We sell equipment to fabrication and body shops, where people carry welders, extractors, hoses and tools from job to job by hand.
We want a welding cart that takes one machine, gives a small work surface and keeps hand tools in reach.

1. Volume 2,000 a year. Aim for a works cost of €130, packed.
2. Machine: up to 360 wide, 420 deep and 520 mm high, 40 kg. It goes in level, must not roll out, and needs air on at least two sides.
3. Work surface: at least 430 x 370 mm, 680 to 850 mm above the floor, for 20 kg. Small parts must not roll off.
4. Customers' tool hooks fit 10 mm square holes at 38 mm centres, in sheet up to 1.5 mm. Give at least 80 holes, and four hooks for 1 kg each.
5. Places for two sanders (2.5 kg, 75 mm body), two hose coils (5 kg, 80 mm thick) and two cable coils (1 kg, 30 mm thick).
6. It moves in any direction and stays put at the job. Fully loaded, it crosses 10 mm door sills. It stands on a 10 degree ramp however it is loaded.
7. People push at one end and pull at the other, in gloves: 25 mm clear behind each handle. Short and tall workers need to shift their pushing hands by 50 mm. Allow a 100 N push on one handle, and 200 N of leaning at the pulling end.
8. At most 750 x 750 mm over everything, wheels turned any way, and 1,300 mm high.
9. At most 22 kg empty. It ships flat, no piece over 750 mm long, and one person assembles it with ordinary hand tools.
10. Indoor use: grinding dust, sparks, damp floors.
11. We cut, punch, fold, roll, weld, machine and paint metal. Local suppliers do castings, mouldings, stampings, springs, wire, plating, timber and fasteners.

**Design reasoning**

I start with the loads. Machine 40 kg, work surface 20, hoses 10, sanders 5, cables 2, tools on the hooks 4 and the cart itself about 18.5 make 99.5 kg, or 976 N. If one wheel hangs free on an uneven floor, the two next to it carry nearly everything, about 50 kg each.

**Where the machine goes**

Beside the work surface, the machine needs 360 + 370 = 730 mm before any wall. Three walls with 25 mm flanges bring that to 805, over the 750 limit. So the surface goes above the machine and the tool board above that. The tray's underside lands at 764 mm, inside the height band.

A welded tube frame would be stiff, but it cannot ship flat. I use folded sheet: a base pan, two side panels, a tray and a pegboard, screwed together. Side panels that ran up to the top of the pegboard would be 1,063 mm long; stopped under the tray they are 657. They are 268 mm deep at the top and 432 at the foot, so they resist fore-and-aft sway where the moment is greatest.

Both ends of the bay stay open for the machine and its air, and each side has 63 vents of 10 mm. With no cross wall, something else must stop sideways racking. An 84 mm deep rear rail and a front rail with 58 mm ears do it: each end has two screws, 56 and 32 mm apart, so no corner can pivot.

**Sheet thickness against 22 kg**

The sides and pegboard weigh 6.2 kg in 1 mm sheet. In 2 mm they would add as much again and take the cart to almost 25 kg. So the panels are 1 mm sheet, and their flanges give the stiffness. At the upper end of a grip, a 100 N push puts 100 x 258 = 25,800 N mm on the pegboard at its screws in the tray. A flat 1 mm sheet would see 320 MPa. One 51 mm flange on edge, with a section modulus of 434 mm³, sees 60 just above its nut holes and about 95 through them.

A 5 kg coil borne wholly on the side bracket's lip may stress the panel behind it to about 200 MPa. DC01 can yield from about 140, so the sides, the pegboard and the rear rail, which carries the same bracket, are HC340LA, which yields at 340 or more. It costs more, and its folds and clinch nuts need a trial.

The tray is 1.5 mm S355MC. The front bar hangs about 205 mm ahead of the front rail's screws, and I estimate 149 MPa in the tray when someone leans on it with 200 N. Lifting the loaded front by the bar can take about 400 N of the cart's 976, twice the leaning load, and by proportion puts some 300 MPa on the tray. S235 would yield; S355MC holds to 355 and still takes a fold of one thickness. It is harder to press nuts into, so the bar's two clinch nuts need a trial as well. The front rail is 2 mm S235. It lies on the sides' sloping flanges, so a lift at the bar does not pull on their top flanges alone.

**Wheels and the door sill**

Fixed rear wheels would steer more steadily, but the cart has to move sideways. All four castors swivel, and all have brakes. They are bought: 75 mm wheels, M10 stems, 60 kg each.

The sill sizes the base. A 75 mm wheel that meets a 10 mm step under a quarter of the weight, 244 N, needs 244 x 0.927 = 226 N to climb. That force acts 62.5 mm below the castor's seat, and the weight acts 30 mm behind the stem: 14.1 + 7.3 = about 21 N m at one stem. I weld a 70 mm plate of the same 2 mm sheet under the floor at each stem. I still estimate 200 to 220 MPa, too near the yield of S235, so base and plates are S355.

**Handles**

A crossbar at the pushing end gives one hand height. Two upright grips leave 166 mm clear between their ends, so a 100 mm gloved hand can shift by 66. The tray's front wall carries a horizontal bar for pulling. All three are 25 x 1.5 mm aluminium tubes, set 43 mm out, which leaves 30.5 mm for fingers.

The same elbow serves all six ends. It is PA6-GF30, moulded with a side slide for the socket. Eight sharp ribs in the socket crush as the tube goes in, and a key in the tube's notch stops it turning. One M6 screw holds each elbow and a moulded pin keeps it from turning. Nylon creeps, so the screw clamps a steel sleeve: 6 N m gives about 6 / (0.2 x 0.006) = 5,000 N, and the sleeve's head squeezes the nylon by only 0.1 mm. A soft cap covers the screw.

**Things that hang**

The hose brackets are 2 mm sheet with 103 mm of room behind the lip. One is on the left side, the other on the rear rail. The sander cradles are 6 mm rod. With 25 N at the far corner of the U, 154 mm from the weld's end, the rod sees 182 MPa; 5 mm rod would see 314, over S235's yield. Cable hooks and peg hooks hang by two tabs in square holes, with a small pip that clicks in.

**How it is made**

Drawn pans need large dies, and every €10,000 of tooling adds €5 to each of a year's 2,000 carts. So the pans are laser-cut, folded and TIG-welded at the corners. The vented sides and the pegboard suit a turret punch. Small dies pay only for peg hook plates, at 8,000 a year, and for the cable hooks' tabs. Rods and prongs come off a wire bender. The steel parts made for the cart are powder coated, except the zinc-plated peg hooks; the tubes are anodised.

Sheet this thin holds no thread, so 50 clinch nuts are pressed in at the works. The buyer never holds a nut behind a panel, and needs two hex keys, a 16 mm spanner and pliers to hold each castor's round head while its locknut is tightened.

**Assembly**

Castors go on the base first, then the sides inside its walls, then both rails. The front handle is screwed to the tray, and the tray to the sides and front rail. The grips go on the pegboard, which then stands inside the tray's walls with 0.3 mm play a side for paint. Cradles, brackets and hooks come last.

**Check against the brief**

- Cost: not costed. Folding instead of drawing, one elbow for six places and one screw size for the panels serve it. Before release it has to be added up, packing included, against the €130.
- Machine space: met. There is 434 mm between the flanges and 400 between the castor washers, 488 behind the front lip, 614 over the front rim and 576 under the rear rail. Both ends are open to air. Going in level: met, 520 + 26 = 546 mm with the lift over the front wall, under a rail 640 above the floor. Rolling out: met on the ramp, where even a 200 mm wheel needs 0.9 of its load to climb those 26 mm and the slope gives 0.18; the jolt of a sill is to be tested.
- 40 kg on the base: to be tested. I expect no yielding, but about 3.3 mm of sag if it all stands on a small patch in the middle.
- Work surface: met, 474 x 412 mm between the nuts, at 765 mm, with a 38 mm rim. Ten domed screw heads stand 3.3 mm above its floor. Its 20 kg is to be tested.
- Holes: met, 99. Four hooks are supplied; their 1 kg is to be tested.
- Sanders, hoses and cables: the room is met, 88 mm in a cradle's U for 75, 103 behind a hose bracket's lip for 80 and 39 in a cable hook for 30; the loads are to be tested. The folds and clinch nuts in HC340LA are still to be tried. A sideways pull of 15 N or more can bend a cradle for good, so its foot and rod must be made stronger, to a sum that is still to be done.
- Any direction: met, as all four castors swivel. Brakes: fitted to all four wheels; their hold on the ramp, about 170 N fully loaded, is to be tested.
- Sill: open. On an uneven floor the wheel that meets it can carry half the weight, not a quarter, and by proportion the base then sees 400 to 440 MPa, over S355's yield. Larger or thicker castor plates must be worked out first; then it is to be tested, at walking pace.
- Ramp: missed with an empty bay or a light machine. With 5 kg on the rear bracket alone, the centre of mass is about 78 mm ahead of the rear wheels' contact and 540 high, so it tips at 8 degrees. With a 10 kg machine in the bay and all else full, it tips at just under 10; with 20 kg, at about 11. Wheels some 20 mm further back would cure the first case, but not cables and tools hung at the rear as well. The machine goes in first. With a wheel blocked, about 24 N of pull on the grips tips the empty cart. Before release the base must reach out past the side panels and carry its castors further apart, above all at the rear, but within 750 mm and the 3.5 kg still free under 22, any ballast included. How the sides are then fastened to it has to be worked out, and the lift at the front bar with it: rear wheels 60 mm further back would raise that to about 470 N, and the stress in the tray to some 350 MPa. The cart must then stand on the ramp under the worst load towards each edge, and take a clearly harder pull.
- Finger room and hand shift: met, 30.5 and 66 mm.
- Handle loads: to be tested. A 100 N sideways push may dimple the pegboard under an elbow. Lifting the loaded front by the bar would leave the sides' top flanges little or no margin in DC01. Both loads have still to be worked out for HC340LA. The tray has only some 55 MPa in hand in that lift, and the bar's two clinch nuts in its S355MC are still to be tried.
- Size: met, 648 x 669 mm with the castors swung out, 1,170 high.
- Mass: met by estimate. Base 4.9, tray 3.2, sides 4.4, pegboard 1.8, castors 1.3 and the rest 2.9 make 18.5 kg.
- Flat pack and hand tools: met, longest piece 657 mm. Assembly by one person is still to be tried.
- Dust, sparks and damp: the coatings are chosen for them; to be tested. Screws and clinch nuts are zinc-plated, as blackened ones would soon rust.

The model does not have the larger base yet: its castor stems still stand 420 x 444 mm apart. Nor does it have the stronger castor plates and cradles.

design.py (build123d, millimetres) builds the pieces and their assembly, and ends with product, the parts list, where each made piece names the folder of its shop programs. Its other words: bodies: what moves as one, the first standing still; joins: how the copies of a body hold; joints: a tree, each at 0 in the pose drawn; stops: copies that meet at the end of a range; rolls: how it runs on the floor; order: each copy with the way it comes from, and how far; show: about six seconds of the product at work; along: threaded on before the wire is fixed; carries: the load of its use; yearly: how many are made in a year; spec: the ratings, loads, sizes and flows of such a product.

FILE: design.py
"""Workshop cart with pegboard. x runs across it, y from its rear face to the front, z up from the floor."""
from collections import namedtuple
from itertools import groupby
from math import atan2, cos, degrees, radians, sin, tan

from build123d import *


# Sheet; the inside radius of a bend is one thickness, except in the base
T = 1  # panels
T_HEAVY = 2  # base, castor plates, front rail, hose brackets, cradle feet
T_TRAY = T_HOOK = 1.5  # tray; cable hooks, peg hooks
WELD_GAP = 0.25  # root gap of the corner welds of base and tray
CORNER_GAP = 0.3  # between the pegboard's flanges
RELIEF = 0.8  # how far the pegboard's corner relief runs past the bend, in thicknesses
SCREW_HOLE, WIDE_HOLE = 7, 7.5  # clearance for M6; where several bends lie between hole and nut
NUT_HOLE = 8.7  # for an M6 self-clinching nut

# Castors, 75 x 25 on an M10 x 25 stem
CASTOR_H, WHEEL_D, WHEEL_W, TRAIL = 100, 75, 25, 30
CUP_D, CUP_H, STEM_D, STEM_L = 44, 5, 10, 25
FORK_T, FORK_GAP, KING_D, AXLE_D, PEDAL_PIN_D = 2.5, 29, 12, 8, 4
AXLE = (TRAIL, WHEEL_D / 2 - CASTOR_H)
PEDAL_PIVOT, PEDAL_TRAVEL = (36, -15), 15
CASTOR_INSET, STEM_HOLE, WASHER_T = 32, 10.5, 2
CASTOR_TURNS, HEADING = (39, 63, 246, 246), 62  # the way each wheel trails; the way the cart is pushed

# Base
PAD, PAD_EDGE, PAD_CHAMFER = 70, 24, 25  # castor plates under the floor: side, stem to the outer edges, inner corner
BASE_Z = CASTOR_H + T_HEAVY  # underside of the floor
BASE_D, BASE_H, BASE_FRONT_H, BASE_LIP, BASE_CHAMFER = 504, 38, 28, 14, 28
BASE_R = 1.5 * T_HEAVY  # inside radius of its bends, as S355 needs
BASE_SIDE_SCREWS, BASE_SIDE_SCREW_Z = (32, 220, 408), 22
BASE_REAR_SCREWS = (14, 28)  # the lower one is raised clear of the bend
DRAIN_D, DRAIN_X, DRAIN_Y = 8, 143, 81

# Side panels
WIDTH = 484  # over the side panels
HALF = WIDTH / 2
SIDE_Z, TRAY_Z = BASE_Z + T_HEAVY + BASE_R, 764  # their lower and upper edges
SIDE_TOP, SLOPE = 268, 14  # depth at the top; lean of the front edge
FLANGE, RETURN, FLANGE_SCREW = 25, 12, 12  # flange, its return lip, outer face to its screws
VENT_D, VENT_TOP, VENT_PITCH, VENT_MARGIN, VENT_COLUMNS, VENT_ROWS = 10, 574, 28, 57, 9, 7
BRACKET_Y, BRACKET_Z = 189, 640  # middle and shelf of the side's hose bracket
SPARE_HOLES = ((9, 102, 340), (5, 90, 305))  # right side: diameter, spacing, height
WINDOW_L, WINDOW_H, WINDOW_Z = 80, 46, 265
TOP_SCREWS = (20, 50, 215)  # tray to top flanges

# Rails
RAIL_H, RAIL_FLANGE, RAIL_SCREWS = 84, 15, (14, 70)
RAIL_SPAN = WIDTH - 2 * FLANGE - 2  # of the flanges, between the side panels
RAIL_BRACKET_DROP = 10  # from the rear rail's top to its hose bracket's shelf
FRONT_RAIL_H, EAR_H, EAR_SCREWS = 20, 58, (14, 46)  # leaves the bay 640 high between its ears

# Tray and pegboard
TRAY_D, TRAY_H, TRAY_SCREW_Z = 420, 40, 26
TRAY_FACE = TRAY_D - T_TRAY  # outer face of the front wall
BOARD_PLAY = 0.3  # on each side of the pegboard in the tray, for the powder coat and the bends
SPARE_PITCH = 222  # three open holes through the tray's rear wall
BOARD_TOP, BOARD_FLANGE, BOARD_CAP, BOARD_CHAMFER = 1170, 52, 18, 30
BOARD_SCREWS = (12, 42)
PEG, PEG_PITCH, PEG_COLUMNS, PEG_ROWS, PEG_TOP = 10, 38, 11, 9, 1130  # tool-wall pattern, 10 square at 38

# Handles
TUBE_D, TUBE_WALL, STAND_OFF = 25, 1.5, 43
GRIP_X, GRIP_Z = 225, (830, 1048)
ELBOW_W, ELBOW_FOOT, ELBOW_REACH, ELBOW_SHOULDER, ELBOW_THROAT = 30, 28, 26, 29, 20
ELBOW_WALL, BOSS_WALL, BOSS_RIB, DRAFT, SOCKET_FLOOR = 2.5, 2, 1.5, 0.75, 15
COLLAR_R = ELBOW_W / 2 - STAND_OFF * tan(radians(DRAFT))
SLEEVE_D, SLEEVE_BORE, SLEEVE_L, SLEEVE_HEAD_D, SLEEVE_HEAD_H = 11, 6.6, 23, 13, 1.5  # steel sleeve round an elbow's screw
SLEEVE_GRIP, SLEEVE_LAND = 0.1, 6  # its press fit, on a parallel land under its head
ELBOW_SEAT = SLEEVE_L - SLEEVE_HEAD_H + 0.1  # the sleeve's head squeezes the boss by 0.1 before its foot meets the panel
HANDLE_HEAD_H = 6  # of an M6 socket cap screw
PIN_D, PIN_L, PIN_Y, PIN_HOLE = 3, 2.5, 12, 3.4  # pin under an elbow's foot that keeps it from turning
CAP_D, CAP_WALL, CAP_GRIP = 13.5, 1.5, 0.4  # a soft plug, oversize in its bore
RING, RING_DEPTH = 0.25, 3  # grip rings of the soft caps: height, distance from the inner end
SOCKET_D, CREST_D = TUBE_D + 0.25, TUBE_D - 0.3  # a tube's socket at its floor; across the parallel crests of its crush ribs
RIBS, RIB_L, RIB_LEAD, RIB_CREST, RIB_ROOT = 8, 9, 1.5, 0.1, 1.25  # sharp 60 degree vees, which give before the collar stretches
KEY_W, KEY_L, NOTCH_W = 3.8, 4, 4  # key in each socket, and its notch in the tube's end
GRIP_L = GRIP_Z[1] - GRIP_Z[0] - 2 * SOCKET_FLOOR
BAR_L = 2 * (GRIP_X - SOCKET_FLOOR)

# Sander cradles
ROD_D, ROD_R, ROD_RISE = 6, 9, 10  # bend radius; height above the screws
CRADLE_NECK, CRADLE_DROP, CRADLE_FLOOR, CRADLE_HORN, CRADLE_TIP, CRADLE_LEAN = 88, 118, 94, 80, 36, 10
FOOT_MARGIN, FOOT_H, FOOT_CHAMFER = 9, 27, 10
TIP_L, TIP_D, TIP_NECK, TIP_END = 17, 11, 8, 2.5
TIP_GRIP = 0.3  # the soft cap's bore is undersize on the rod

# Hose brackets and cable hooks
BRACKET_W, BRACKET_LEG, BRACKET_REACH, BRACKET_LIP = 90, 60, 105, 58
BRACKET_SCREW_X, BRACKET_SCREWS = 36, (12, 48)
HOOK_W, HOOK_LEG, HOOK_REACH, HOOK_LIP, HOOK_TAB = 25, 70, 42, 27, 9  # HOOK_TAB: top edge to the first tab's root
HOOK_Z = 639  # middle of the upper square hole in the rear flanges
FLARE, FLARE_ANGLE, CORNER_R = 10, 30, 5
TAB_W, TAB_L, TAB_STEP = 8, 10, T_HOOK + T + 0.7  # lanced tabs for the 10 mm square holes
PIP_D, PIP_H, PIP_RISE = 2, 0.6, 4.5  # pip that clicks into the lower tab's hole in the coated sheet
HOOK_PIP_H = 0.45  # the cable hook's pip is lower, as its own powder coat narrows the gap under its tabs

# Peg hooks
PLATE_W, PLATE_ABOVE, PLATE_BELOW, PLATE_NOSE, PLATE_TAB = 25, 30, 36, 7, 21
BRIDGE_W, BRIDGE_H, BRIDGE_ANGLE = 11, 4, 60
PRONG_D, PRONG_HOLE, PRONG_L, PRONG_TIP, PRONG_R, PRONG_TAIL = 5, 5.1, 100, 14, 7.5, 2
PEG_HOOKS = ((-142, 214), (-52, 214), (80, 240), (175, 240))  # where they lie in the tray

SIDES = (-1, 1)
ON_FLOOR = (Align.CENTER, Align.CENTER, Align.MIN)
FRONT = Plane((0, SIDE_TOP, TRAY_Z), x_dir=(1, 0, 0), z_dir=(0, cos(radians(SLOPE)), sin(radians(SLOPE))))  # y runs down the slope
SLANT = Plane((0, -ELBOW_FOOT / 2, ELBOW_SHOULDER), x_dir=(1, 0, 0), z_dir=(0, -1, 1))  # an elbow's slanted face
CASTORS = [(s * (HALF - CASTOR_INSET), y) for y in (CASTOR_INSET - 2 * T_HEAVY, BASE_D - CASTOR_INSET) for s in SIDES]
BRACKET_HOLES = [(s * BRACKET_SCREW_X, -drop) for s in SIDES for drop in BRACKET_SCREWS]
FRONT_RAIL_NUTS = [(n / 3 * (HALF - FLANGE_SCREW), SIDE_TOP - FLANGE_SCREW) for n in (-3, -1, 1, 3)]  # tray to front rail


def front_y(z):
    """The side panels' sloping front face at height z."""
    return SIDE_TOP + (TRAY_Z - z) * tan(radians(SLOPE))


def polar(length, angle):
    return Vector(length * cos(radians(angle)), length * sin(radians(angle)))


def fold(plane, length, t, *points, r=None):
    """A folded strip, centred on the plane, whose middle layer runs through the points."""
    with BuildPart() as strip:
        with BuildSketch(plane):
            with BuildLine():
                FilletPolyline(*points, radius=(r or t) + t / 2)
            trace(line_width=t)
        extrude(amount=length / 2, both=True)
    return strip.part


def pan(half, depth, t, r, *rim):
    """A folded pan with welded corners. Its rear wall stands just behind y = 0; rim is its top edge from front to rear."""
    middle, reach = depth / 2 - t, r + t
    with BuildPart() as room:
        with Locations((0, middle, t)):
            Box(2 * half, depth - 2 * t, depth, align=ON_FLOOR)
        fillet(room.edges().group_by(Axis.Z)[0], r)
    with BuildPart() as box:
        with BuildSketch(Plane.YZ):
            Polygon((-t, 0), (depth - t, 0), *rim, align=None)
        extrude(amount=half + t, both=True)
        fillet(box.edges().group_by(Axis.Z)[0], reach)
        add(room.part, mode=Mode.SUBTRACT)
        # the TIG weld fills each corner's notch and seam and is dressed flush; like all weld metal it is not drawn
        with Locations((0, middle)), GridLocations(2 * (half + t), depth, 2, 2):
            Box(2 * reach, 2 * reach, 2 * reach, mode=Mode.SUBTRACT)
        with Locations((0, middle, reach)), GridLocations(2 * half - WELD_GAP, 0, 2, 1):
            Box(WELD_GAP, depth, depth, align=ON_FLOOR, mode=Mode.SUBTRACT)
    return box.part


def make_base():
    t, front = T_HEAVY, BASE_D - T_HEAVY
    knee, rim = BASE_FRONT_H - BASE_R - t, BASE_FRONT_H - t / 2
    with BuildPart() as base:
        add(pan(HALF, BASE_D, t, BASE_R, (front, BASE_FRONT_H), (front - BASE_CHAMFER, BASE_H), (-t, BASE_H)))
        with Locations((0, front, knee)):  # the front wall turns in as a lip
            Box(WIDTH, 2 * t, BASE_H, align=ON_FLOOR, mode=Mode.SUBTRACT)
        add(fold(Plane.YZ, WIDTH - 2 * WELD_GAP, t, (front - BASE_LIP, rim), (front - t / 2, rim), (front - t / 2, knee - t), r=BASE_R))
        with Locations(*CASTORS):
            Hole(STEM_HOLE / 2, t)
        with Locations(*[(s * DRAIN_X, DRAIN_Y) for s in SIDES]):
            Hole(DRAIN_D / 2, t)
        with Locations(Plane.YZ), Locations(*[(y, BASE_SIDE_SCREW_Z) for y in BASE_SIDE_SCREWS]):
            Hole(SCREW_HOLE / 2)
        with Locations(Plane.XZ), Locations(*[(s * (HALF - FLANGE_SCREW), z) for s in SIDES for z in BASE_REAR_SCREWS]):
            Hole(WIDE_HOLE / 2, t)
    return base.part


def make_castor_plate():
    """Doubles the base's floor round a castor's stem, which is the z axis."""
    with BuildPart() as plate:
        with BuildSketch() as outline:
            with Locations((-PAD_EDGE, -PAD_EDGE)):
                Rectangle(PAD, PAD, align=Align.MIN)
            chamfer(outline.vertices().group_by(Axis.Y)[-1].sort_by(Axis.X)[-1], PAD_CHAMFER)
            fillet(outline.vertices(), CORNER_R)
        extrude(amount=T_HEAVY)
        Hole(STEM_HOLE / 2)
    return plate.part


def make_tray():
    t = T_TRAY
    with BuildPart() as tray:
        add(pan(HALF + BOARD_PLAY, TRAY_D, t, t, (TRAY_FACE, TRAY_H), (-t, TRAY_H)))
        with Locations(*[(s * (HALF - FLANGE_SCREW), y) for s in SIDES for y in TOP_SCREWS], *FRONT_RAIL_NUTS):
            Hole(WIDE_HOLE / 2, t)
        with Locations(Plane.YZ), Locations(*[(y, TRAY_SCREW_Z) for y in BOARD_SCREWS]):
            Hole(SCREW_HOLE / 2)
        with Locations(Plane.XZ), Locations((0, TRAY_SCREW_Z)), GridLocations(SPARE_PITCH, 0, 3, 1):
            Hole(SCREW_HOLE / 2, t)
        for x, d in ((GRIP_X, NUT_HOLE), (GRIP_X - PIN_Y, PIN_HOLE)):  # for the bar's elbows
            with Locations(Plane.XZ.offset(-TRAY_FACE)), Locations(*[(s * x, TRAY_H / 2) for s in SIDES]):
                Hole(d / 2, t)
    return tray.part


def side_panel():
    """What both sides share. Outer face at x = 0, flanges toward +x."""
    top, setback = TRAY_Z - 2 * T, 2 * T / cos(radians(SLOPE))
    channel = ((T / 2, 3 * T), (T / 2, T / 2), (FLANGE - T / 2, T / 2), (FLANGE - T / 2, RETURN))
    slope_length = (TRAY_Z - SIDE_Z) / cos(radians(SLOPE))
    with BuildPart() as side:
        with BuildSketch(Plane.YZ):
            Polygon((2 * T, SIDE_Z), (front_y(SIDE_Z) - setback, SIDE_Z), (front_y(top) - setback, top), (2 * T, top), align=None)
            for z in (VENT_TOP - row * VENT_PITCH for row in range(VENT_ROWS)):  # the rows spread with the slope
                with Locations((front_y(z) / 2, z)), GridLocations((front_y(z) - 2 * VENT_MARGIN) / (VENT_COLUMNS - 1), 0, VENT_COLUMNS, 1):
                    Circle(VENT_D / 2, mode=Mode.SUBTRACT)
        extrude(amount=T)
        add(fold(Plane.XY.offset((SIDE_Z + top) / 2), top - SIDE_Z, T, *channel))
        add(fold(Plane(FRONT.from_local_coords((0, slope_length / 2)), (1, 0, 0), FRONT.y_dir), slope_length - 10 * T, T, *channel))
        # top flange under the tray; it ends behind the front rail's
        add(fold(Plane.XZ.offset(-(SIDE_TOP - FLANGE) / 2), SIDE_TOP - FLANGE - 4 * T, T, (T / 2, top - T), (T / 2, TRAY_Z - T / 2), (FLANGE, TRAY_Z - T / 2)))
        with Locations(Plane.YZ), Locations(*[(y, BASE_Z + BASE_SIDE_SCREW_Z) for y in BASE_SIDE_SCREWS]):
            Hole(NUT_HOLE / 2, T)
        with Locations(Plane.XZ):
            with Locations(*[(FLANGE_SCREW, BASE_Z + z) for z in BASE_REAR_SCREWS], *[(FLANGE_SCREW, TRAY_Z - z) for z in RAIL_SCREWS]):
                Hole(NUT_HOLE / 2, T)
            with Locations((FLANGE / 2, HOOK_Z), (FLANGE / 2, HOOK_Z - PEG_PITCH)):  # for the cable hook's tabs
                Box(PEG, PEG, 2 * T, mode=Mode.SUBTRACT)
        with Locations(FRONT), Locations(*[(FLANGE_SCREW, down) for down in EAR_SCREWS]):
            Hole(NUT_HOLE / 2, T)
        with Locations(*[(FLANGE_SCREW, y, TRAY_Z) for y in TOP_SCREWS]):
            Hole(NUT_HOLE / 2, T)
    return side.part


def make_left_side():
    with BuildPart() as side:
        add(side_panel())
        with Locations(Plane.YZ), Locations((BRACKET_Y, BRACKET_Z)), Locations(*BRACKET_HOLES):
            Hole(NUT_HOLE / 2, T)
    return side.part


def make_right_side():
    with BuildPart() as side:
        add(side_panel().mirror(Plane.YZ))
        with BuildSketch(Plane.YZ):
            for d, spacing, z in SPARE_HOLES:
                with Locations((BRACKET_Y, z)), GridLocations(spacing, 0, 2, 1):
                    Circle(d / 2)
            with Locations((BRACKET_Y, WINDOW_Z)):
                Polygon((-WINDOW_L / 2, 0), (0, -WINDOW_H / 2), (WINDOW_L / 2, 0), (0, WINDOW_H / 2), align=None)
        extrude(amount=-T, mode=Mode.SUBTRACT)
    return side.part


def make_rear_rail():
    """Top at z = 0, outer face at y = -T."""
    with BuildPart() as rail:
        add(fold(Plane.YZ, RAIL_SPAN, T, (RAIL_FLANGE, -T / 2), (-T / 2, -T / 2), (-T / 2, T / 2 - RAIL_H), (RAIL_FLANGE, T / 2 - RAIL_H)))
        with Locations((0, -T / 2, -RAIL_H / 2)):
            Box(WIDTH, T, RAIL_H - 4 * T)
        with Locations(Plane.XZ):
            with Locations(*[(s * (HALF - FLANGE_SCREW), -z) for s in SIDES for z in RAIL_SCREWS]):
                Hole(SCREW_HOLE / 2, T)
            with Locations((0, -RAIL_BRACKET_DROP)), Locations(*BRACKET_HOLES):
                Hole(NUT_HOLE / 2, T)
    return rail.part


def make_front_rail():
    """An angle that lies on FRONT. The tray is screwed to its level flange, and its ears hand that load to the sides' sloping flanges."""
    t = T_HEAVY
    knee = Vector(t / 2 * (1 + sin(radians(SLOPE))) / cos(radians(SLOPE)), t / 2)
    with BuildPart() as rail:
        with BuildSketch() as web:
            half = [(HALF, 3 * t), (HALF, EAR_H), (HALF - FLANGE, EAR_H), (HALF - FLANGE, FRONT_RAIL_H)]
            Polygon(*half, *[(-x, y) for x, y in reversed(half)], align=None)
            fillet(web.vertices().filter_by_position(Axis.Y, FRONT_RAIL_H, EAR_H), t)
        extrude(amount=t)
        add(fold(Plane.YZ, WIDTH, t, (4 * t, t / 2), knee, knee + polar(FLANGE, -90 - SLOPE)))
        with Locations(*[(s * (HALF - FLANGE_SCREW), down) for s in SIDES for down in EAR_SCREWS]):
            Hole(SCREW_HOLE / 2, t)
        with Locations(FRONT.location.inverse()), Locations(*[(x, y, TRAY_Z) for x, y in FRONT_RAIL_NUTS]):
            Hole(NUT_HOLE / 2, t)
    return rail.part


def make_pegboard():
    """Rear face at y = 0; z = 0 is the tray's underside."""
    x, bottom, top, peg_top = HALF - T / 2, 2 * T_TRAY, BOARD_TOP - TRAY_Z, PEG_TOP - TRAY_Z
    root, knee = (2 + RELIEF) * T, top - 2 * T
    with BuildPart() as board:
        add(fold(Plane.XY.offset((bottom + knee) / 2), knee - bottom, T, (-x, 4 * T), (-x, T / 2), (x, T / 2), (x, 4 * T)))
        add(fold(Plane.YZ, WIDTH - 4 * T, T, (T / 2, top - 4 * T), (T / 2, top - T / 2), (4 * T, top - T / 2)))
        with BuildSketch(Plane.YZ.offset(-x), Plane.YZ.offset(x)):
            Polygon((root, bottom), (BOARD_FLANGE, bottom), (BOARD_FLANGE, top - BOARD_CHAMFER), (BOARD_CAP, top), (root, top), align=None)
        extrude(amount=T / 2, both=True)
        with Locations((0, root, top)):  # top flange
            Box(WIDTH - 2 * (T + CORNER_GAP), BOARD_CAP - root, T, align=(Align.CENTER, Align.MIN, Align.MAX))
        with BuildSketch(Plane.XZ):
            with Locations((0, peg_top)), GridLocations(PEG_PITCH, PEG_PITCH, PEG_COLUMNS, PEG_ROWS, align=(Align.CENTER, Align.MAX)):
                Rectangle(PEG, PEG)
            with Locations((0, TRAY_SCREW_Z)), GridLocations(SPARE_PITCH, 0, 3, 1):
                Circle(SCREW_HOLE / 2)
            with Locations(*[(s * GRIP_X, z - TRAY_Z) for s in SIDES for z in GRIP_Z]):
                Circle(NUT_HOLE / 2)
            with Locations(*[(s * GRIP_X, z - TRAY_Z) for s in SIDES for z in (GRIP_Z[0] + PIN_Y, GRIP_Z[1] - PIN_Y)]):
                Circle(PIN_HOLE / 2)
        extrude(amount=-T, mode=Mode.SUBTRACT)
        with Locations(Plane.YZ):
            with Locations(*[(y, TRAY_SCREW_Z) for y in BOARD_SCREWS]):
                Hole(NUT_HOLE / 2)
            with Locations(*[(y, peg_top) for y in BOARD_SCREWS]):
                Hole(SCREW_HOLE / 2)
    return board.part


def hanger(width, t, leg, reach, lip):
    """A shelf on z = 0 that reaches toward -y, with a flared lip; its leg lies against y = 0 and ends at z = leg."""
    knee = Vector(t / 2 - reach, lip)
    with BuildPart() as strip:
        add(fold(Plane.YZ, width, t, (-t / 2, leg), (-t / 2, -t / 2), (t / 2 - reach, -t / 2), knee, knee + polar(FLARE, 90 + FLARE_ANGLE)))
        across = strip.edges().filter_by(GeomType.LINE).filter_by(lambda e: abs(e.length - t) < 1e-6)
        fillet(across.sort_by(Axis.Y)[:2], CORNER_R)
        fillet([e for e in across if abs(e.center().Z - leg) < 1e-6], CORNER_R / 2)
    return strip.part


def with_tabs(plate, upper, pip_h):
    """A plate behind y = 0 with two lanced tabs that step out to +y and point down, and its locking pip; upper is the upper tab's root."""
    t, mitre, lower = T_HOOK, T_HOOK / 2 * tan(radians(22.5)), upper - PEG_PITCH
    end = TAB_STEP * (2**0.5 - 1) - TAB_L
    with BuildPart() as hook:
        add(plate)
        with Locations(*[(0, -t / 2, root - TAB_L / 2) for root in (upper, lower)]):
            Box(TAB_W, t, TAB_L, mode=Mode.SUBTRACT)
        with BuildSketch(Plane.YZ), Locations((0, upper), (0, lower)):
            Polygon((-t, t), (-t, -mitre), (TAB_STEP - t, -TAB_STEP - mitre), (TAB_STEP - t, end), (TAB_STEP, end),
                    (TAB_STEP, mitre - TAB_STEP), (0, mitre), (0, t), align=None)
        extrude(amount=TAB_W / 2, both=True)
        for y, mode in ((0, Mode.ADD), (-t, Mode.SUBTRACT)):
            with Locations(Pos(0, y, lower + PIP_RISE) * Rot(X=-90)):
                Cone(PIP_D / 2 + pip_h, PIP_D / 2, pip_h, align=ON_FLOOR, mode=mode)
    return hook.part


def make_hose_bracket():
    with BuildPart() as bracket:
        add(hanger(BRACKET_W, T_HEAVY, -BRACKET_LEG, BRACKET_REACH, BRACKET_LIP))
        with Locations(Plane.XZ), Locations(*BRACKET_HOLES):
            Hole(SCREW_HOLE / 2, T_HEAVY)
    return bracket.part


def make_cable_hook():
    return with_tabs(hanger(HOOK_W, T_HOOK, HOOK_LEG, HOOK_REACH, HOOK_LIP), HOOK_LEG - HOOK_TAB, HOOK_PIP_H)

def make_peg_plate():
    """As it hangs: its back on y = 0, the prong's hole on the y axis."""
    t, foot = T_HOOK, BRIDGE_W / 2 + BRIDGE_H / tan(radians(BRIDGE_ANGLE))
    with BuildPart() as plate:
        add(fold(Plane.YZ, PLATE_W, t, (-t / 2, PLATE_ABOVE), (-t / 2, foot), (-t / 2 - BRIDGE_H, BRIDGE_W / 2),
                 (-t / 2 - BRIDGE_H, -BRIDGE_W / 2), (-t / 2, -foot), (-t / 2, -PLATE_BELOW)))
        ends = plate.edges().filter_by(Axis.Y).group_by(Axis.Z)
        chamfer(ends[0] + ends[-1], PLATE_NOSE)
        with Locations(Plane.XZ):
            Hole(PRONG_HOLE / 2)
    return with_tabs(plate.part, PLATE_TAB, PIP_H)


def bent_path(radius, start, *legs):
    """A wire's centre line in the YZ plane; each leg is (length, angle above +y)."""
    points = [Vector(start)]
    for leg in legs:
        points.append(points[-1] + polar(*leg))
    return Plane.YZ * FilletPolyline(*points, radius=radius)

def prong_path():
    return bent_path(PRONG_R, (PRONG_TAIL - BRIDGE_H, 0), (PRONG_L, 180), (PRONG_TIP, 135))


def rod_path():
    start, lean = BOARD_SCREWS[0] - FOOT_MARGIN / 2, cos(radians(CRADLE_LEAN))
    return bent_path(ROD_R, (start, ROD_RISE), (CRADLE_NECK - start, 0), (CRADLE_DROP / lean, CRADLE_LEAN - 90), (CRADLE_FLOOR, 0),
                     (CRADLE_HORN / lean, 90 - CRADLE_LEAN), (CRADLE_TIP, 45))


def bent_wire(path, d):
    with BuildPart() as wire:
        with BuildSketch(Plane(path @ 0, z_dir=path % 0)):
            Circle(d / 2)
        sweep(path=path)
        chamfer([e for face in wire.faces().filter_by(GeomType.PLANE) for e in face.edges()], 0.5)
    return wire.part


def make_prong():
    return bent_wire(prong_path(), PRONG_D)


def make_cradle_rod():
    return bent_wire(rod_path(), ROD_D)


def make_cradle_foot():
    """Plate that the rod is welded along; its cut corner stays behind the pegboard's flange."""
    with BuildPart() as foot:
        with BuildSketch(Plane.YZ) as outline:
            with Locations((sum(BOARD_SCREWS) / 2, FOOT_H / 2 - FOOT_MARGIN)):
                Rectangle(BOARD_SCREWS[1] - BOARD_SCREWS[0] + 2 * FOOT_MARGIN, FOOT_H)
            chamfer(outline.vertices().group_by(Axis.Y)[-1].sort_by(Axis.X)[-1], FOOT_CHAMFER)
            fillet(outline.vertices(), CORNER_R / 2)
            with Locations(*[(y, 0) for y in BOARD_SCREWS]):
                Circle(NUT_HOLE / 2, mode=Mode.SUBTRACT)
        extrude(amount=T_HEAVY / 2, both=True)
    return foot.part


def make_tip_cap():
    """Soft cap; the rod's end bears on z = 0."""
    bore = (ROD_D - TIP_GRIP) / 2
    with BuildPart() as cap:
        with BuildSketch(Plane.XZ) as profile:
            Polygon((0, 0), (bore, 0), (bore, TIP_END - TIP_L), (TIP_NECK / 2, TIP_END - TIP_L), (TIP_D / 2, 0), (TIP_D / 2 - 0.3, TIP_END), (0, TIP_END), align=None)
            fillet(profile.vertices().group_by(Axis.Y)[-1].sort_by(Axis.X)[-1], 1.5)
        revolve(axis=Axis.Z)
        with Locations((0, 0, -RING_DEPTH)):
            Torus(bore, RING)
    return cap.part


def elbow_block(inset=0):
    """The elbow's D-shaped body under its slanted face, or the room that lies inset inside it."""
    r, foot, lean = COLLAR_R - inset, ELBOW_FOOT / 2 - inset, tan(radians(DRAFT))
    shoulder, top = ELBOW_SHOULDER - inset * tan(radians(22.5)), STAND_OFF + ELBOW_W
    heel = STAND_OFF - COLLAR_R
    outer = [(-foot, 0), (-foot + shoulder * lean, shoulder + shoulder * lean)]
    if inset:
        profile = [(foot, 0), (foot - (shoulder + 2 * foot) * lean, (shoulder + 2 * foot) * (1 - lean))]
    else:
        profile = [(foot, 0), (foot + ELBOW_THROAT * lean, ELBOW_THROAT), (ELBOW_REACH, heel), (ELBOW_REACH - (top - heel) * lean, top), (top - shoulder - foot, top)]
    with BuildPart() as block:
        with BuildSketch(Plane.XZ):
            with BuildLine():
                flank = polar(r, DRAFT) + (0, STAND_OFF)
                base = flank.X + flank.Y * lean
                Polyline((-flank.X, flank.Y), (-base, 0), (base, 0), flank)
                ThreePointArc(flank, (0, STAND_OFF + r), (-flank.X, flank.Y))
            make_face()
        extrude(amount=ELBOW_REACH, both=True)
        with BuildSketch(Plane.YZ):
            Polygon(*profile, *reversed(outer), align=None)
        extrude(amount=ELBOW_W, both=True, mode=Mode.INTERSECT)
    return block.part


def core_pin(d, z, length):
    """A drafted bore along z that is d across at height z, and widens from there."""
    with BuildPart() as pin:
        with Locations(Pos(Z=z) * Rot(X=0 if length > 0 else 180)):
            Cone(d / 2, d / 2 + abs(length) * tan(radians(DRAFT)), abs(length), align=ON_FLOOR)
    return pin.part


def elbow_hollows():
    """Coring from the foot on both sides of the ribbed boss, coring under the socket, and the sleeve's seat."""
    boss = SLEEVE_D / 2 + ELBOW_WALL
    with BuildPart() as foot:
        add(elbow_block(ELBOW_WALL))
        with BuildSketch(Plane.XZ):
            ledge, sleeve, lean = ELBOW_SEAT - ELBOW_WALL, CAP_D / 2 + BOSS_WALL, tan(radians(DRAFT))
            Polygon((0, 0), (boss - ledge * lean, 0), (boss, ledge), (sleeve - 0.5, ledge), (sleeve, ledge + 0.5 / lean), (0, ledge + 0.5 / lean), align=None)
        revolve(axis=Axis.Z, mode=Mode.SUBTRACT)
        with BuildSketch():
            Rectangle(BOSS_RIB, ELBOW_FOOT)
            with Locations((0, PIN_Y)):
                Circle(PIN_D / 2)
        extrude(amount=STAND_OFF + COLLAR_R, taper=-DRAFT, mode=Mode.SUBTRACT)
        Cylinder((SLEEVE_D - SLEEVE_GRIP) / 2, ELBOW_SEAT, align=ON_FLOOR)
        add(core_pin(SLEEVE_D, ELBOW_SEAT - SLEEVE_LAND, SLEEVE_LAND - ELBOW_SEAT))
    with BuildPart() as throat:
        near, far = ELBOW_FOOT / 2 + 0.5, ELBOW_REACH - ELBOW_WALL
        with BuildSketch(Plane.XY.offset(ELBOW_THROAT)), Locations((0, (near + far) / 2)):
            RectangleRounded(2 * (COLLAR_R - ELBOW_WALL), far - near, 1)
        extrude(amount=STAND_OFF - ELBOW_THROAT, taper=DRAFT)
        with Locations(Pos(Z=STAND_OFF) * Rot(X=90)):
            Cylinder(COLLAR_R, 2 * ELBOW_REACH, mode=Mode.SUBTRACT)
    return [*foot.solids(), throat.part]


def elbow_socket(length=ELBOW_REACH - SOCKET_FLOOR):
    """Room for the tube's end, less the crush ribs and, on the panel's side, the key."""
    with BuildPart() as rib:
        with BuildSketch():
            Polygon((0, RIB_CREST / 2), (0, -RIB_CREST / 2), (1, -RIB_ROOT / 2), (1, RIB_ROOT / 2), align=None)
        extrude(amount=RIB_L)
        extrude(rib.faces().sort_by(Axis.Z)[-1], RIB_LEAD, dir=(1, 0, 4))  # lead-in, 1 in 4
    with BuildPart() as socket:
        add(core_pin(SOCKET_D, 0, length))
        with PolarLocations(CREST_D / 2, RIBS, start_angle=180 / RIBS):
            add(rib.part, mode=Mode.SUBTRACT)
        with Locations((0, TUBE_D / 2, 0)):
            Box(KEY_W, 2 * ELBOW_WALL, KEY_L, align=ON_FLOOR, mode=Mode.SUBTRACT)
    return Pos(0, SOCKET_FLOOR, STAND_OFF) * Rot(X=-90) * socket.part


def make_elbow():
    """Its foot stands on z = 0 round the screw; the tube leaves toward +y."""
    with BuildPart() as elbow:
        add(elbow_block())
        slant = elbow.faces().filter_by(GeomType.PLANE).sort_by(Axis((0, 0, 0), (0, -1, 1)))[-1]
        back = elbow.faces().sort_by(Axis.Y)[0]
        fillet([*slant.edges(), *back.edges().filter_by(lambda e: abs(e.center().X) > 1)], 2)
        add(elbow_hollows(), mode=Mode.SUBTRACT)
        add(elbow_socket(), mode=Mode.SUBTRACT)
        add(core_pin(CAP_D, ELBOW_SEAT, STAND_OFF), mode=Mode.SUBTRACT)
        with Locations((0, PIN_Y, -PIN_L)):
            Cylinder(PIN_D / 2, PIN_L, align=ON_FLOOR)
        chamfer(elbow.edges().sort_by(Axis.Z)[0], 0.5)
    return elbow.part


def make_screw_cap():
    """Plug that goes over the screw's head, seats on the sleeve and lies flush with the slanted face, in the elbow's coordinates."""
    ring = SLEEVE_HEAD_H + RING_DEPTH
    with BuildPart() as room:
        add(core_pin(CAP_D - 2 * CAP_WALL, STAND_OFF + CAP_D, -STAND_OFF))
        split(bisect_by=SLANT.offset(-CAP_WALL), keep=Keep.BOTTOM)
    with BuildPart() as cap:
        add(core_pin(CAP_D + CAP_GRIP, ELBOW_SEAT, STAND_OFF))
        split(bisect_by=Plane.XY.offset(SLEEVE_L))
        chamfer(cap.edges().sort_by(Axis.Z)[0], 0.4)
        with Locations((0, 0, ELBOW_SEAT + ring)):
            Torus((CAP_D + CAP_GRIP) / 2 + ring * tan(radians(DRAFT)), RING)
        split(bisect_by=SLANT, keep=Keep.BOTTOM)
        add(room.part, mode=Mode.SUBTRACT)
    return cap.part


def tube(length):
    """A handle's tube along z, with a notch for the elbow's key in each end, toward +y."""
    with BuildPart() as part:
        Cylinder(TUBE_D / 2, length)
        Hole(TUBE_D / 2 - TUBE_WALL)
        with BuildSketch(Plane.XZ), GridLocations(0, length, 1, 2):
            SlotCenterToCenter(2 * KEY_L, NOTCH_W, rotation=90)
        extrude(amount=-TUBE_D, mode=Mode.SUBTRACT)
    return part.part


def make_grip():
    return tube(GRIP_L)


def make_front_bar():
    return tube(BAR_L)


# Bought parts. The castor's head seats on z = 0 and its wheel trails toward +x.
def make_castor_head():
    with BuildPart() as head:
        with Locations((0, 0, -CUP_H)):
            Cylinder(CUP_D / 2, CUP_H, align=ON_FLOOR)
        fillet(head.edges().sort_by(Axis.Z)[-1], CUP_H / 2)
        with Locations((0, 0, -CUP_H - FORK_T - 2.4)):  # king pin and its riveted end
            Cylinder(KING_D / 2, CUP_H, align=ON_FLOOR)
            Cylinder(KING_D / 2 + 2.5, 2, align=ON_FLOOR)
        Cylinder(STEM_D / 2, STEM_L, align=ON_FLOOR)
        chamfer(head.edges().sort_by(Axis.Z)[-1], 1)
    return head.part


def make_castor_fork():
    top, outer = -CUP_H - 0.2, FORK_GAP + 2 * FORK_T
    with BuildPart() as fork:
        with BuildSketch(Plane.XY.offset(top)):
            Circle(CUP_D / 2)
            Rectangle(CUP_D, outer, align=(Align.MIN, Align.CENTER))
        extrude(amount=AXLE[1] - AXLE_D)
        with BuildSketch(Plane.XZ) as flank:
            Polygon((-CUP_D / 2, top), (-CUP_D / 2, -24), (-4, -32), (TRAIL - 7, AXLE[1] - 11), (TRAIL + 12, AXLE[1] - 8), (CUP_D - 1, -10), (TRAIL, top), align=None)
            fillet(flank.vertices().sort_by(Axis.Y)[:3], 9)
        extrude(amount=CUP_D, both=True, mode=Mode.INTERSECT)
        with BuildSketch(Plane.XY.offset(top - FORK_T)):
            Circle(CUP_D / 2 - FORK_T)
            Rectangle(CUP_D, FORK_GAP, align=(Align.MIN, Align.CENTER))
        extrude(amount=-CASTOR_H, mode=Mode.SUBTRACT)
        Hole(KING_D / 2 + 0.1)
        with Locations(Plane.XZ):
            with Locations(AXLE):
                Cylinder(AXLE_D / 2, outer)
                with Locations((0, 0, -outer / 2 - 2), (0, 0, outer / 2 + 2)):
                    Cylinder(AXLE_D * 0.8, 4)
            with Locations(PEDAL_PIVOT):
                Cylinder(PEDAL_PIN_D / 2, outer + 2)
    return fork.part


def make_castor_wheel():
    with BuildPart() as wheel:
        with Locations(Plane.XZ), Locations(AXLE):
            Cylinder(WHEEL_D / 2, WHEEL_W)
            fillet(wheel.edges().filter_by(GeomType.CIRCLE), WHEEL_W * 0.2)
            Hole(WHEEL_D * 0.37)
            Cylinder(WHEEL_D * 0.37, WHEEL_W / 2)
            Cylinder(AXLE_D * 1.15, FORK_GAP - 0.4)
            Hole(AXLE_D / 2 + 0.1)
    return wheel.part


def make_castor_pedal():
    """Drawn released; pressed, its shoe meets the tread."""
    with BuildPart() as pedal:
        with BuildSketch(Plane.XZ), Locations(PEDAL_PIVOT):
            Circle(5)
            Polygon((0, 5), (0, -5), (18, -9), (27, -14), (36, -14), (36, -9), (20, 2), align=None)
            with Locations(polar(22, -24.8)):  # shoe
                Circle(3)
            Circle(PEDAL_PIN_D / 2 + 0.1, mode=Mode.SUBTRACT)
        extrude(amount=FORK_GAP / 2 - 0.2, both=True)
        with BuildSketch(Plane.XZ), Locations(PEDAL_PIVOT):  # trough between the cheeks
            Polygon((7, 6), (7, -3), (20, -6), (29, -11), (37, -11), (37, 6), align=None)
        extrude(amount=FORK_GAP / 2 - FORK_T, both=True, mode=Mode.SUBTRACT)
        with BuildSketch(Plane.XY.offset(PEDAL_PIVOT[1] - 14)), Locations((PEDAL_PIVOT[0] + 41, 0)):  # toe plate
            RectangleRounded(16, FORK_GAP + 6, 6)
        extrude(amount=3)
    return pedal.part


def hexagon_socket(top, across_flats, depth):
    with BuildPart() as socket:
        with BuildSketch(Plane.XY.offset(top)):
            RegularPolygon(across_flats / 2, 6, major_radius=False)
        extrude(amount=-depth)
    return socket.part


def make_screw():
    """ISO 7380 M6 x 8."""
    with BuildPart() as screw:
        with BuildSketch(Plane.XZ):
            with BuildLine():
                Polyline((2.1, 3.3), (0, 3.3), (0, -8), (2.4, -8), (3, -7.4), (3, 0), (5.25, 0), (5.25, 0.5))
                RadiusArc((5.25, 0.5), (2.1, 3.3), -5.6)
            make_face()
        revolve(axis=Axis.Z)
        add(hexagon_socket(3.3, 4, 2.1), mode=Mode.SUBTRACT)
    return screw.part


def make_handle_screw():
    """ISO 4762 M6 x 30."""
    with BuildPart() as screw:
        Cylinder(5, HANDLE_HEAD_H, align=ON_FLOOR)
        Cylinder(3, 30, align=(Align.CENTER, Align.CENTER, Align.MAX))
        add(hexagon_socket(HANDLE_HEAD_H, 5, 3.3), mode=Mode.SUBTRACT)
    return screw.part


def make_sleeve():
    """Headed compression limiter for M6: it takes the screw's clamp to the panel, and its head holds the elbow down."""
    with BuildPart() as sleeve:
        Cylinder(SLEEVE_D / 2, SLEEVE_L, align=ON_FLOOR)
        with Locations((0, 0, SLEEVE_L - SLEEVE_HEAD_H)):
            Cylinder(SLEEVE_HEAD_D / 2, SLEEVE_HEAD_H, align=ON_FLOOR)
        Hole(SLEEVE_BORE / 2)
    return sleeve.part


def make_clinch_nut():
    """Self-clinching nut M6."""
    with BuildPart() as nut:
        Cylinder(5.5, 4, align=ON_FLOOR)
        Cylinder(NUT_HOLE / 2, 0.9, align=(Align.CENTER, Align.CENTER, Align.MAX))
        Hole(3)
    return nut.part


def make_washer():
    """ISO 7089 M10."""
    with BuildPart() as washer:
        Cylinder(10, WASHER_T, align=ON_FLOOR)
        Hole(STEM_HOLE / 2)
    return washer.part


def make_castor_nut():
    """ISO 7040 M10."""
    with BuildPart() as nut:
        with BuildSketch():
            RegularPolygon(8, 6, major_radius=False)
        extrude(amount=8.4)
        with Locations((0, 0, 8.4)):
            Cone(7.5, 6.4, 3, align=ON_FLOOR)
        Hole(STEM_D / 2)
    return nut.part


# Screwed joints: the piece that is held, the copy that carries the nut, the nut's seat, the way out, the thickness under the head
Fixing = namedtuple("Fixing", "holds host seat out grip")
SIDE = {-1: "Left side-1", 1: "Right side-1"}
INSIDE, COLUMN = HALF - T, HALF - FLANGE_SCREW
REAR, UP = (0, -1, 0), (0, 0, 1)
PANEL_FIXINGS = [
    *[Fixing("base", SIDE[s], (s * INSIDE, y, BASE_Z + BASE_SIDE_SCREW_Z), (s, 0, 0), T + T_HEAVY) for s in SIDES for y in BASE_SIDE_SCREWS],
    *[Fixing("base", SIDE[s], (s * COLUMN, T, BASE_Z + z), REAR, T + T_HEAVY) for s in SIDES for z in BASE_REAR_SCREWS],
    *[Fixing("rails", SIDE[s], (s * COLUMN, T, TRAY_Z - z), REAR, 2 * T) for s in SIDES for z in RAIL_SCREWS],
    *[Fixing("rails", SIDE[s], FRONT.from_local_coords((s * COLUMN, y, -T)), tuple(FRONT.z_dir), T + T_HEAVY) for s in SIDES for y in EAR_SCREWS],
    *[Fixing("tray", SIDE[s], (s * COLUMN, y, TRAY_Z - T), UP, T + T_TRAY) for s in SIDES for y in TOP_SCREWS],
    *[Fixing("tray", "Front rail-1", (x, y, TRAY_Z - T_HEAVY), UP, T_HEAVY + T_TRAY) for x, y in FRONT_RAIL_NUTS],
    *[Fixing("board", "Pegboard-1", (s * INSIDE, y, TRAY_Z + TRAY_SCREW_Z), (s, 0, 0), T + BOARD_PLAY + T_TRAY) for s in SIDES for y in BOARD_SCREWS],
    *[Fixing("cradles", f"Cradle foot-{n}", (s * (INSIDE - T_HEAVY), y, PEG_TOP), (s, 0, 0), T + T_HEAVY) for n, s in enumerate(SIDES, 1) for y in BOARD_SCREWS],
    *[Fixing("brackets", SIDE[-1], (-INSIDE, BRACKET_Y + y, BRACKET_Z + z), (-1, 0, 0), T + T_HEAVY) for y, z in BRACKET_HOLES],
    *[Fixing("brackets", "Rear rail-1", (x, 0, TRAY_Z - RAIL_BRACKET_DROP + z), REAR, T + T_HEAVY) for x, z in BRACKET_HOLES],
]
ELBOWS = [
    *[Plane((s * GRIP_X, 0, z), x_dir=(way, 0, 0), z_dir=REAR) for s in SIDES for z, way in zip(GRIP_Z, (1, -1))],
    *[Plane((s * GRIP_X, TRAY_FACE, TRAY_Z + TRAY_H / 2), x_dir=(0, 0, -s), z_dir=(0, 1, 0)) for s in SIDES],
]
ELBOW_WALLS = [("Pegboard-1", T)] * 4 + [("Tray-1", T_TRAY)] * 2
HANDLE_FIXINGS = [Fixing("handles", host, p.origin - p.z_dir * t, tuple(p.z_dir), t + SLEEVE_L) for p, (host, t) in zip(ELBOWS, ELBOW_WALLS)]
FIXINGS = PANEL_FIXINGS + HANDLE_FIXINGS


def screw_place(f):
    return Plane(f.seat, z_dir=f.out).offset(f.grip).location


if __name__ == "__main__":
    screw, handle_screw, clinch_nut, washer, castor_nut = make_screw(), make_handle_screw(), make_clinch_nut(), make_washer(), make_castor_nut()
    head, fork, wheel, pedal = make_castor_head(), make_castor_fork(), make_castor_wheel(), make_castor_pedal()
    castor_plate, sleeve = make_castor_plate(), make_sleeve()
    elbow, screw_cap, grip, bracket, cable_hook = make_elbow(), make_screw_cap(), make_grip(), make_hose_bracket(), make_cable_hook()
    foot, rod, tip_cap, peg_plate, prong = make_cradle_foot(), make_cradle_rod(), make_tip_cap(), make_peg_plate(), make_prong()

    castors = [Pos(x, y, CASTOR_H) * Rot(Z=turn) for (x, y), turn in zip(CASTORS, CASTOR_TURNS)]
    cradles = [Pos(s * (INSIDE - T_HEAVY - ROD_D / 2), 0, PEG_TOP) for s in SIDES]
    rod_end = Plane(rod_path() @ 1, z_dir=rod_path() % 1).location
    # a cable hook hangs where the slope of its tabs meets the far edge of the holes
    hook_z = HOOK_Z - PEG / 2 + T_HOOK + T + T_HOOK / 2 * tan(radians(22.5)) - (HOOK_LEG - HOOK_TAB)
    # a peg hook lies on the edge of its plate and the tip of its prong
    lean = degrees(atan2((PLATE_W - PRONG_D) / 2, -(prong_path() @ 1).Y - BRIDGE_H - T_HOOK))
    lying = Rot(X=-lean) * Rot(Y=90) * Rot(Z=180)
    peg_hooks = [Pos(x, y, TRAY_Z + T_TRAY - (lying * peg_plate).bounding_box().min.Z) * lying for x, y in PEG_HOOKS]

    assembly = Compound(children=[
        Pos(Z=BASE_Z) * make_base(),  # Base-1
        *[Pos(x, y, CASTOR_H) * Rot(Z=turn) * castor_plate for (x, y), turn in zip(CASTORS, (0, 90, 270, 180))],  # Castor plate
        Pos(X=-HALF) * make_left_side(),  # Left side-1
        Pos(X=HALF) * make_right_side(),  # Right side-1
        Pos(Z=TRAY_Z) * make_rear_rail(),  # Rear rail-1
        FRONT.location * make_front_rail(),  # Front rail-1
        Pos(Z=TRAY_Z) * make_tray(),  # Tray-1
        Pos(Z=TRAY_Z) * make_pegboard(),  # Pegboard-1
        *[p.location * elbow for p in ELBOWS],  # Elbow
        *[p.location * sleeve for p in ELBOWS],  # Sleeve
        *[p.location * screw_cap for p in ELBOWS],  # Screw cap
        *[Pos(s * GRIP_X, -STAND_OFF, sum(GRIP_Z) / 2) * grip for s in SIDES],  # Grip
        Pos(0, TRAY_FACE + STAND_OFF, TRAY_Z + TRAY_H / 2) * Rot(0, 90, 180) * make_front_bar(),  # Front bar-1
        *[Pos(s * (INSIDE - T_HEAVY / 2), 0, PEG_TOP) * foot for s in SIDES],  # Cradle foot
        *[p * rod for p in cradles],  # Cradle rod
        *[p * rod_end * tip_cap for p in cradles],  # Tip cap
        Pos(-HALF, BRACKET_Y, BRACKET_Z) * Rot(Z=-90) * bracket,  # Hose bracket-1
        Pos(0, -T, TRAY_Z - RAIL_BRACKET_DROP) * bracket,  # Hose bracket-2
        *[Pos(s * (HALF - FLANGE / 2), 0, hook_z) * cable_hook for s in SIDES],  # Cable hook
        *[p * peg_plate for p in peg_hooks],  # Peg plate
        *[p * prong for p in peg_hooks],  # Prong
        *[p * head for p in castors],  # Castor head
        *[p * fork for p in castors],  # Castor fork
        *[p * wheel for p in castors],  # Castor wheel
        *[p * pedal for p in castors],  # Castor pedal
        *[p * Pos(Z=2 * T_HEAVY) * washer for p in castors],  # Washer
        *[p * Pos(Z=2 * T_HEAVY + WASHER_T) * castor_nut for p in castors],  # Castor nut
        *[screw_place(f) * screw for f in PANEL_FIXINGS],  # Screw
        *[screw_place(f) * handle_screw for f in HANDLE_FIXINGS],  # Handle screw
        *[Plane(f.seat, z_dir=-Vector(f.out)).location * clinch_nut for f in FIXINGS],  # Clinch nut
    ])


def put(way, travel, *copies):
    return {"put": list(copies), "from": list(way), "travel": travel}


def rows(name, fixings, wanted, sign):
    """Steps for the screws or nuts of the wanted fixings: one step for each row that goes in the same way."""
    chosen = [(f.out, f"{name}-{n}") for n, f in enumerate(fixings, 1) if wanted(f)]
    return [put(Vector(out) * sign, 35, *[copy for _, copy in row]) for out, row in groupby(chosen, lambda c: c[0])]


def screws(holds):
    return rows("Screw", PANEL_FIXINGS, lambda f: f.holds == holds, 1)

def nuts(host):
    return rows("Clinch nut", FIXINGS, lambda f: f.host == host, -1)


def with_nuts(host, *then):
    return {"group": host[:-2].lower(), "steps": [{"put": [host]}, *nuts(host), *then]}


def handle(name, tube_copy):
    """Two elbows are pressed on a tube and get their sleeves; then the handle is screwed to the panel and capped."""
    ends = HANDLES[tube_copy]
    out = ELBOWS[ends[0] - 1].z_dir
    return [{"group": name, "steps": [{"put": [tube_copy]}, *[put(-ELBOWS[n - 1].y_dir, 20, f"Elbow-{n}") for n in ends],
                                      put(out, 60, *[f"Sleeve-{n}" for n in ends])]},
            put(out, 20, f"@{name}"), put(out, 60, *[f"Handle screw-{n}" for n in ends]), put(out, 30, *[f"Screw cap-{n}" for n in ends])]


def castor_joints(n):
    place = Pos(*CASTORS[n - 1], CASTOR_H) * Rot(Z=CASTOR_TURNS[n - 1])
    axle = list(Plane(place).y_dir)
    at = lambda x, z: list((place * Pos(x, 0, z)).position)
    return [{"name": f"swivel {n}", "type": "hinge", "on": "frame", "moves": f"fork {n}", "at": at(0, 0), "axis": list(UP)},
            {"name": f"roll {n}", "type": "hinge", "on": f"fork {n}", "moves": f"wheel {n}", "at": at(*AXLE), "axis": axle},
            {"name": f"brake {n}", "type": "hinge", "on": f"fork {n}", "moves": f"pedal {n}", "at": at(*PEDAL_PIVOT), "axis": axle,
             "range": [0, PEDAL_TRAVEL], "holds_by": [f"Castor pedal-{n}", f"Castor fork-{n}"]}]  # by the castor's own over-centre spring


def made(folder, material="steel DC01", finish="#1d2024 paint"):
    return {"folder": folder, "material": material, "finish": finish}


def castor_part(grams, **more):
    return {"bought": "stem castor 75 x 25 with skirted fork and pedal brake, M10 x 25, 60 kg", "material": "zinc steel", "finish": "zinc steel", "grams": grams, **more}


FOUR = range(1, 5)
HANDLES = {"Grip-1": (1, 2), "Grip-2": (3, 4), "Front bar-1": (5, 6)}  # each tube and its elbows
product = {
    "name": "Workshop cart with pegboard",
    "yearly": 2000,
    "pieces": {
        "Base": made("base", "structural steel S355"),
        "Castor plate": made("castor_plate", "structural steel S355"),  # cut from the base's sheet
        "Left side": made("left_side", "steel HC340LA"),
        "Right side": made("right_side", "steel HC340LA"),
        "Rear rail": made("rear_rail", "steel HC340LA"),
        "Front rail": made("front_rail", "mild steel S235"),
        "Tray": made("tray", "structural steel S355MC"),
        "Pegboard": made("pegboard", "steel HC340LA"),
        "Hose bracket": made("hose_bracket"),
        "Cable hook": made("cable_hook"),
        "Cradle foot": made("cradle_foot"),
        "Cradle rod": made("cradle_rod", "mild steel S235"),
        "Tip cap": made("tip_cap", "TPE", "black rubber"),
        "Peg plate": made("peg_plate", finish="zinc steel"),
        "Prong": made("prong", "mild steel S235", "zinc steel"),
        "Elbow": made("elbow", "PA6-GF30", "black plastic"),
        "Screw cap": made("screw_cap", "TPE", "black plastic"),
        "Grip": made("grip", "aluminium 6063-T6", "#33373d anodised aluminium"),
        "Front bar": made("front_bar", "aluminium 6063-T6", "#33373d anodised aluminium"),
        "Castor head": castor_part(63, threads=[{"male": True, "d": STEM_D, "pitch": 1.5, "from": [0, 0, 0], "to": [0, 0, STEM_L]}]),
        "Castor fork": castor_part(118),
        "Castor pedal": castor_part(38),
        "Castor wheel": castor_part(101, material="rubber", finish="#b4b6b2 rubber"),  # a rubber tread on a PP core
        "Washer": {"bought": "ISO7089 M10"},
        "Castor nut": {"bought": "ISO7040 M10"},
        "Screw": {"bought": "ISO7380 M6x8", "finish": "zinc steel"},  # ordered with a locking patch
        "Handle screw": {"bought": "ISO4762 M6x30", "finish": "zinc steel"},  # tightened to 6 N m on its sleeve
        "Sleeve": {"bought": "headed compression limiter for M6, 11 x 23, head 13", "material": "zinc steel", "finish": "zinc steel", "grams": 11},
        "Clinch nut": {"bought": "CLINCH M6", "finish": "zinc steel"},
    },
    "bodies": {"frame": ["Base-1"], **{f"{part} {n}": [f"Castor {part}-{n}"] for n in FOUR for part in ("fork", "wheel", "pedal")}},
    "joins": [
        *[[f"Clinch nut-{n}", f.host, "press"] for n, f in enumerate(FIXINGS, 1)],
        *[[f"Castor plate-{n}", "Base-1", "weld"] for n in FOUR],  # MAG, stitched round the plate's edge
        *[[f"{name}-{n}", f"Elbow-{n}", "press"] for name in ("Sleeve", "Screw cap") for n in range(1, 7)],
        *[[copy, f"Elbow-{n}", "press"] for copy, ends in HANDLES.items() for n in ends],  # on the crush ribs, and keyed
        *[[f"Cradle rod-{n}", f"Cradle foot-{n}", "weld"] for n in (1, 2)],  # MAG, along the top of the rod
        *[[f"Tip cap-{n}", f"Cradle rod-{n}", "press"] for n in (1, 2)],
        *[[f"Cable hook-{n}", SIDE[s], "rests"] for n, s in enumerate(SIDES, 1)],  # hangs by two tabs hooked 6 mm behind the flange
        *[[f"Prong-{n}", f"Peg plate-{n}", "weld"] for n in FOUR],  # round the prong, in the bridge's hole
        *[[f"Peg plate-{n}", "Tray-1", "rests"] for n in FOUR],  # each hook lies loose on its plate's edge and its prong's tip
    ],
    "joints": [joint for n in FOUR for joint in castor_joints(n)],
    "stops": [{"joint": f"brake {n}", "at": PEDAL_TRAVEL, "between": [f"Castor pedal-{n}", f"Castor wheel-{n}"]} for n in FOUR],
    "rolls": {"along": list(polar(1, HEADING)), "wheels": [[f"roll {n}", f"Castor wheel-{n}"] for n in FOUR]},
    "order": [
        {"put": ["Base-1"]},
        put((0, 0, -1), 20, *[f"Castor plate-{n}" for n in FOUR]),
        *[put((0, 0, -1), 40, *[f"Castor {part}-{n}" for part in ("head", "fork", "wheel", "pedal")]) for n in FOUR],
        put(UP, 40, *[f"Washer-{n}" for n in FOUR]),
        put(UP, 40, *[f"Castor nut-{n}" for n in FOUR]),
        with_nuts(SIDE[-1]), put(UP, 50, "@left side"),
        with_nuts(SIDE[1]), put(UP, 50, "@right side"),
        *screws("base"),
        with_nuts("Rear rail-1"), put(REAR, 30, "@rear rail"),
        with_nuts("Front rail-1"), put(UP, 70, "@front rail"),
        *screws("rails"),
        with_nuts("Tray-1", *handle("front handle", "Front bar-1")), put(UP, 30, "@tray"),
        *screws("tray"),
        with_nuts("Pegboard-1", *handle("left handle", "Grip-1"), *handle("right handle", "Grip-2")), put(UP, 50, "@pegboard"),
        *screws("board"),
        *[step for n, s in enumerate(SIDES, 1) for step in (
            {"group": f"cradle {n}", "steps": [{"put": [f"Cradle foot-{n}"]}, *nuts(f"Cradle foot-{n}"), put((-s, 0, 0), 20, f"Cradle rod-{n}"),
                                               put((0, 1, 1), 25, f"Tip cap-{n}")]},
            put((0, 1, 0), 60, f"@cradle {n}"))],
        *screws("cradles"),
        put((-1, 0, 0), 20, "Hose bracket-1"), put(REAR, 20, "Hose bracket-2"),
        *screws("brackets"),
        {"put": ["Cable hook-1", "Cable hook-2"], "path": [[0, -HOOK_PIP_H, HOOK_PIP_H], [0, 0, 6.4 - HOOK_PIP_H], [0, -20, 0]]},
        *[step for n in FOUR for step in (
            {"group": f"peg hook {n}", "steps": [{"put": [f"Peg plate-{n}"]}, put((0, 1, -0.1), 15, f"Prong-{n}")]}, put(UP, 60, f"@peg hook {n}"))],
    ],
    "show": [
        {"move": {f"swivel {n}": HEADING + 180 - CASTOR_TURNS[n - 1] for n in FOUR}, "seconds": 1.5},
        {"move": {"roll": 400}, "seconds": 2.5},
        {"move": {f"brake {n}": PEDAL_TRAVEL for n in FOUR}, "seconds": 1},
    ],
    "carries": [{"on": ["Base-1"], "newtons": 400}, {"on": ["Tray-1"], "newtons": 200},
                {"on": ["Hose bracket-1"], "newtons": 50}, {"on": ["Hose bracket-2"], "newtons": 50}, {"on": ["Cradle rod-1"], "newtons": 25}],
    "spec": {"size": [None, None, BOARD_TOP], "grams": 17000,
             "loads": [{"on": "Front bar-1", "newtons": 200, "way": [0, 0, -1]}, {"on": "Grip-1", "newtons": 100, "way": [0, 1, 0]}]},
}
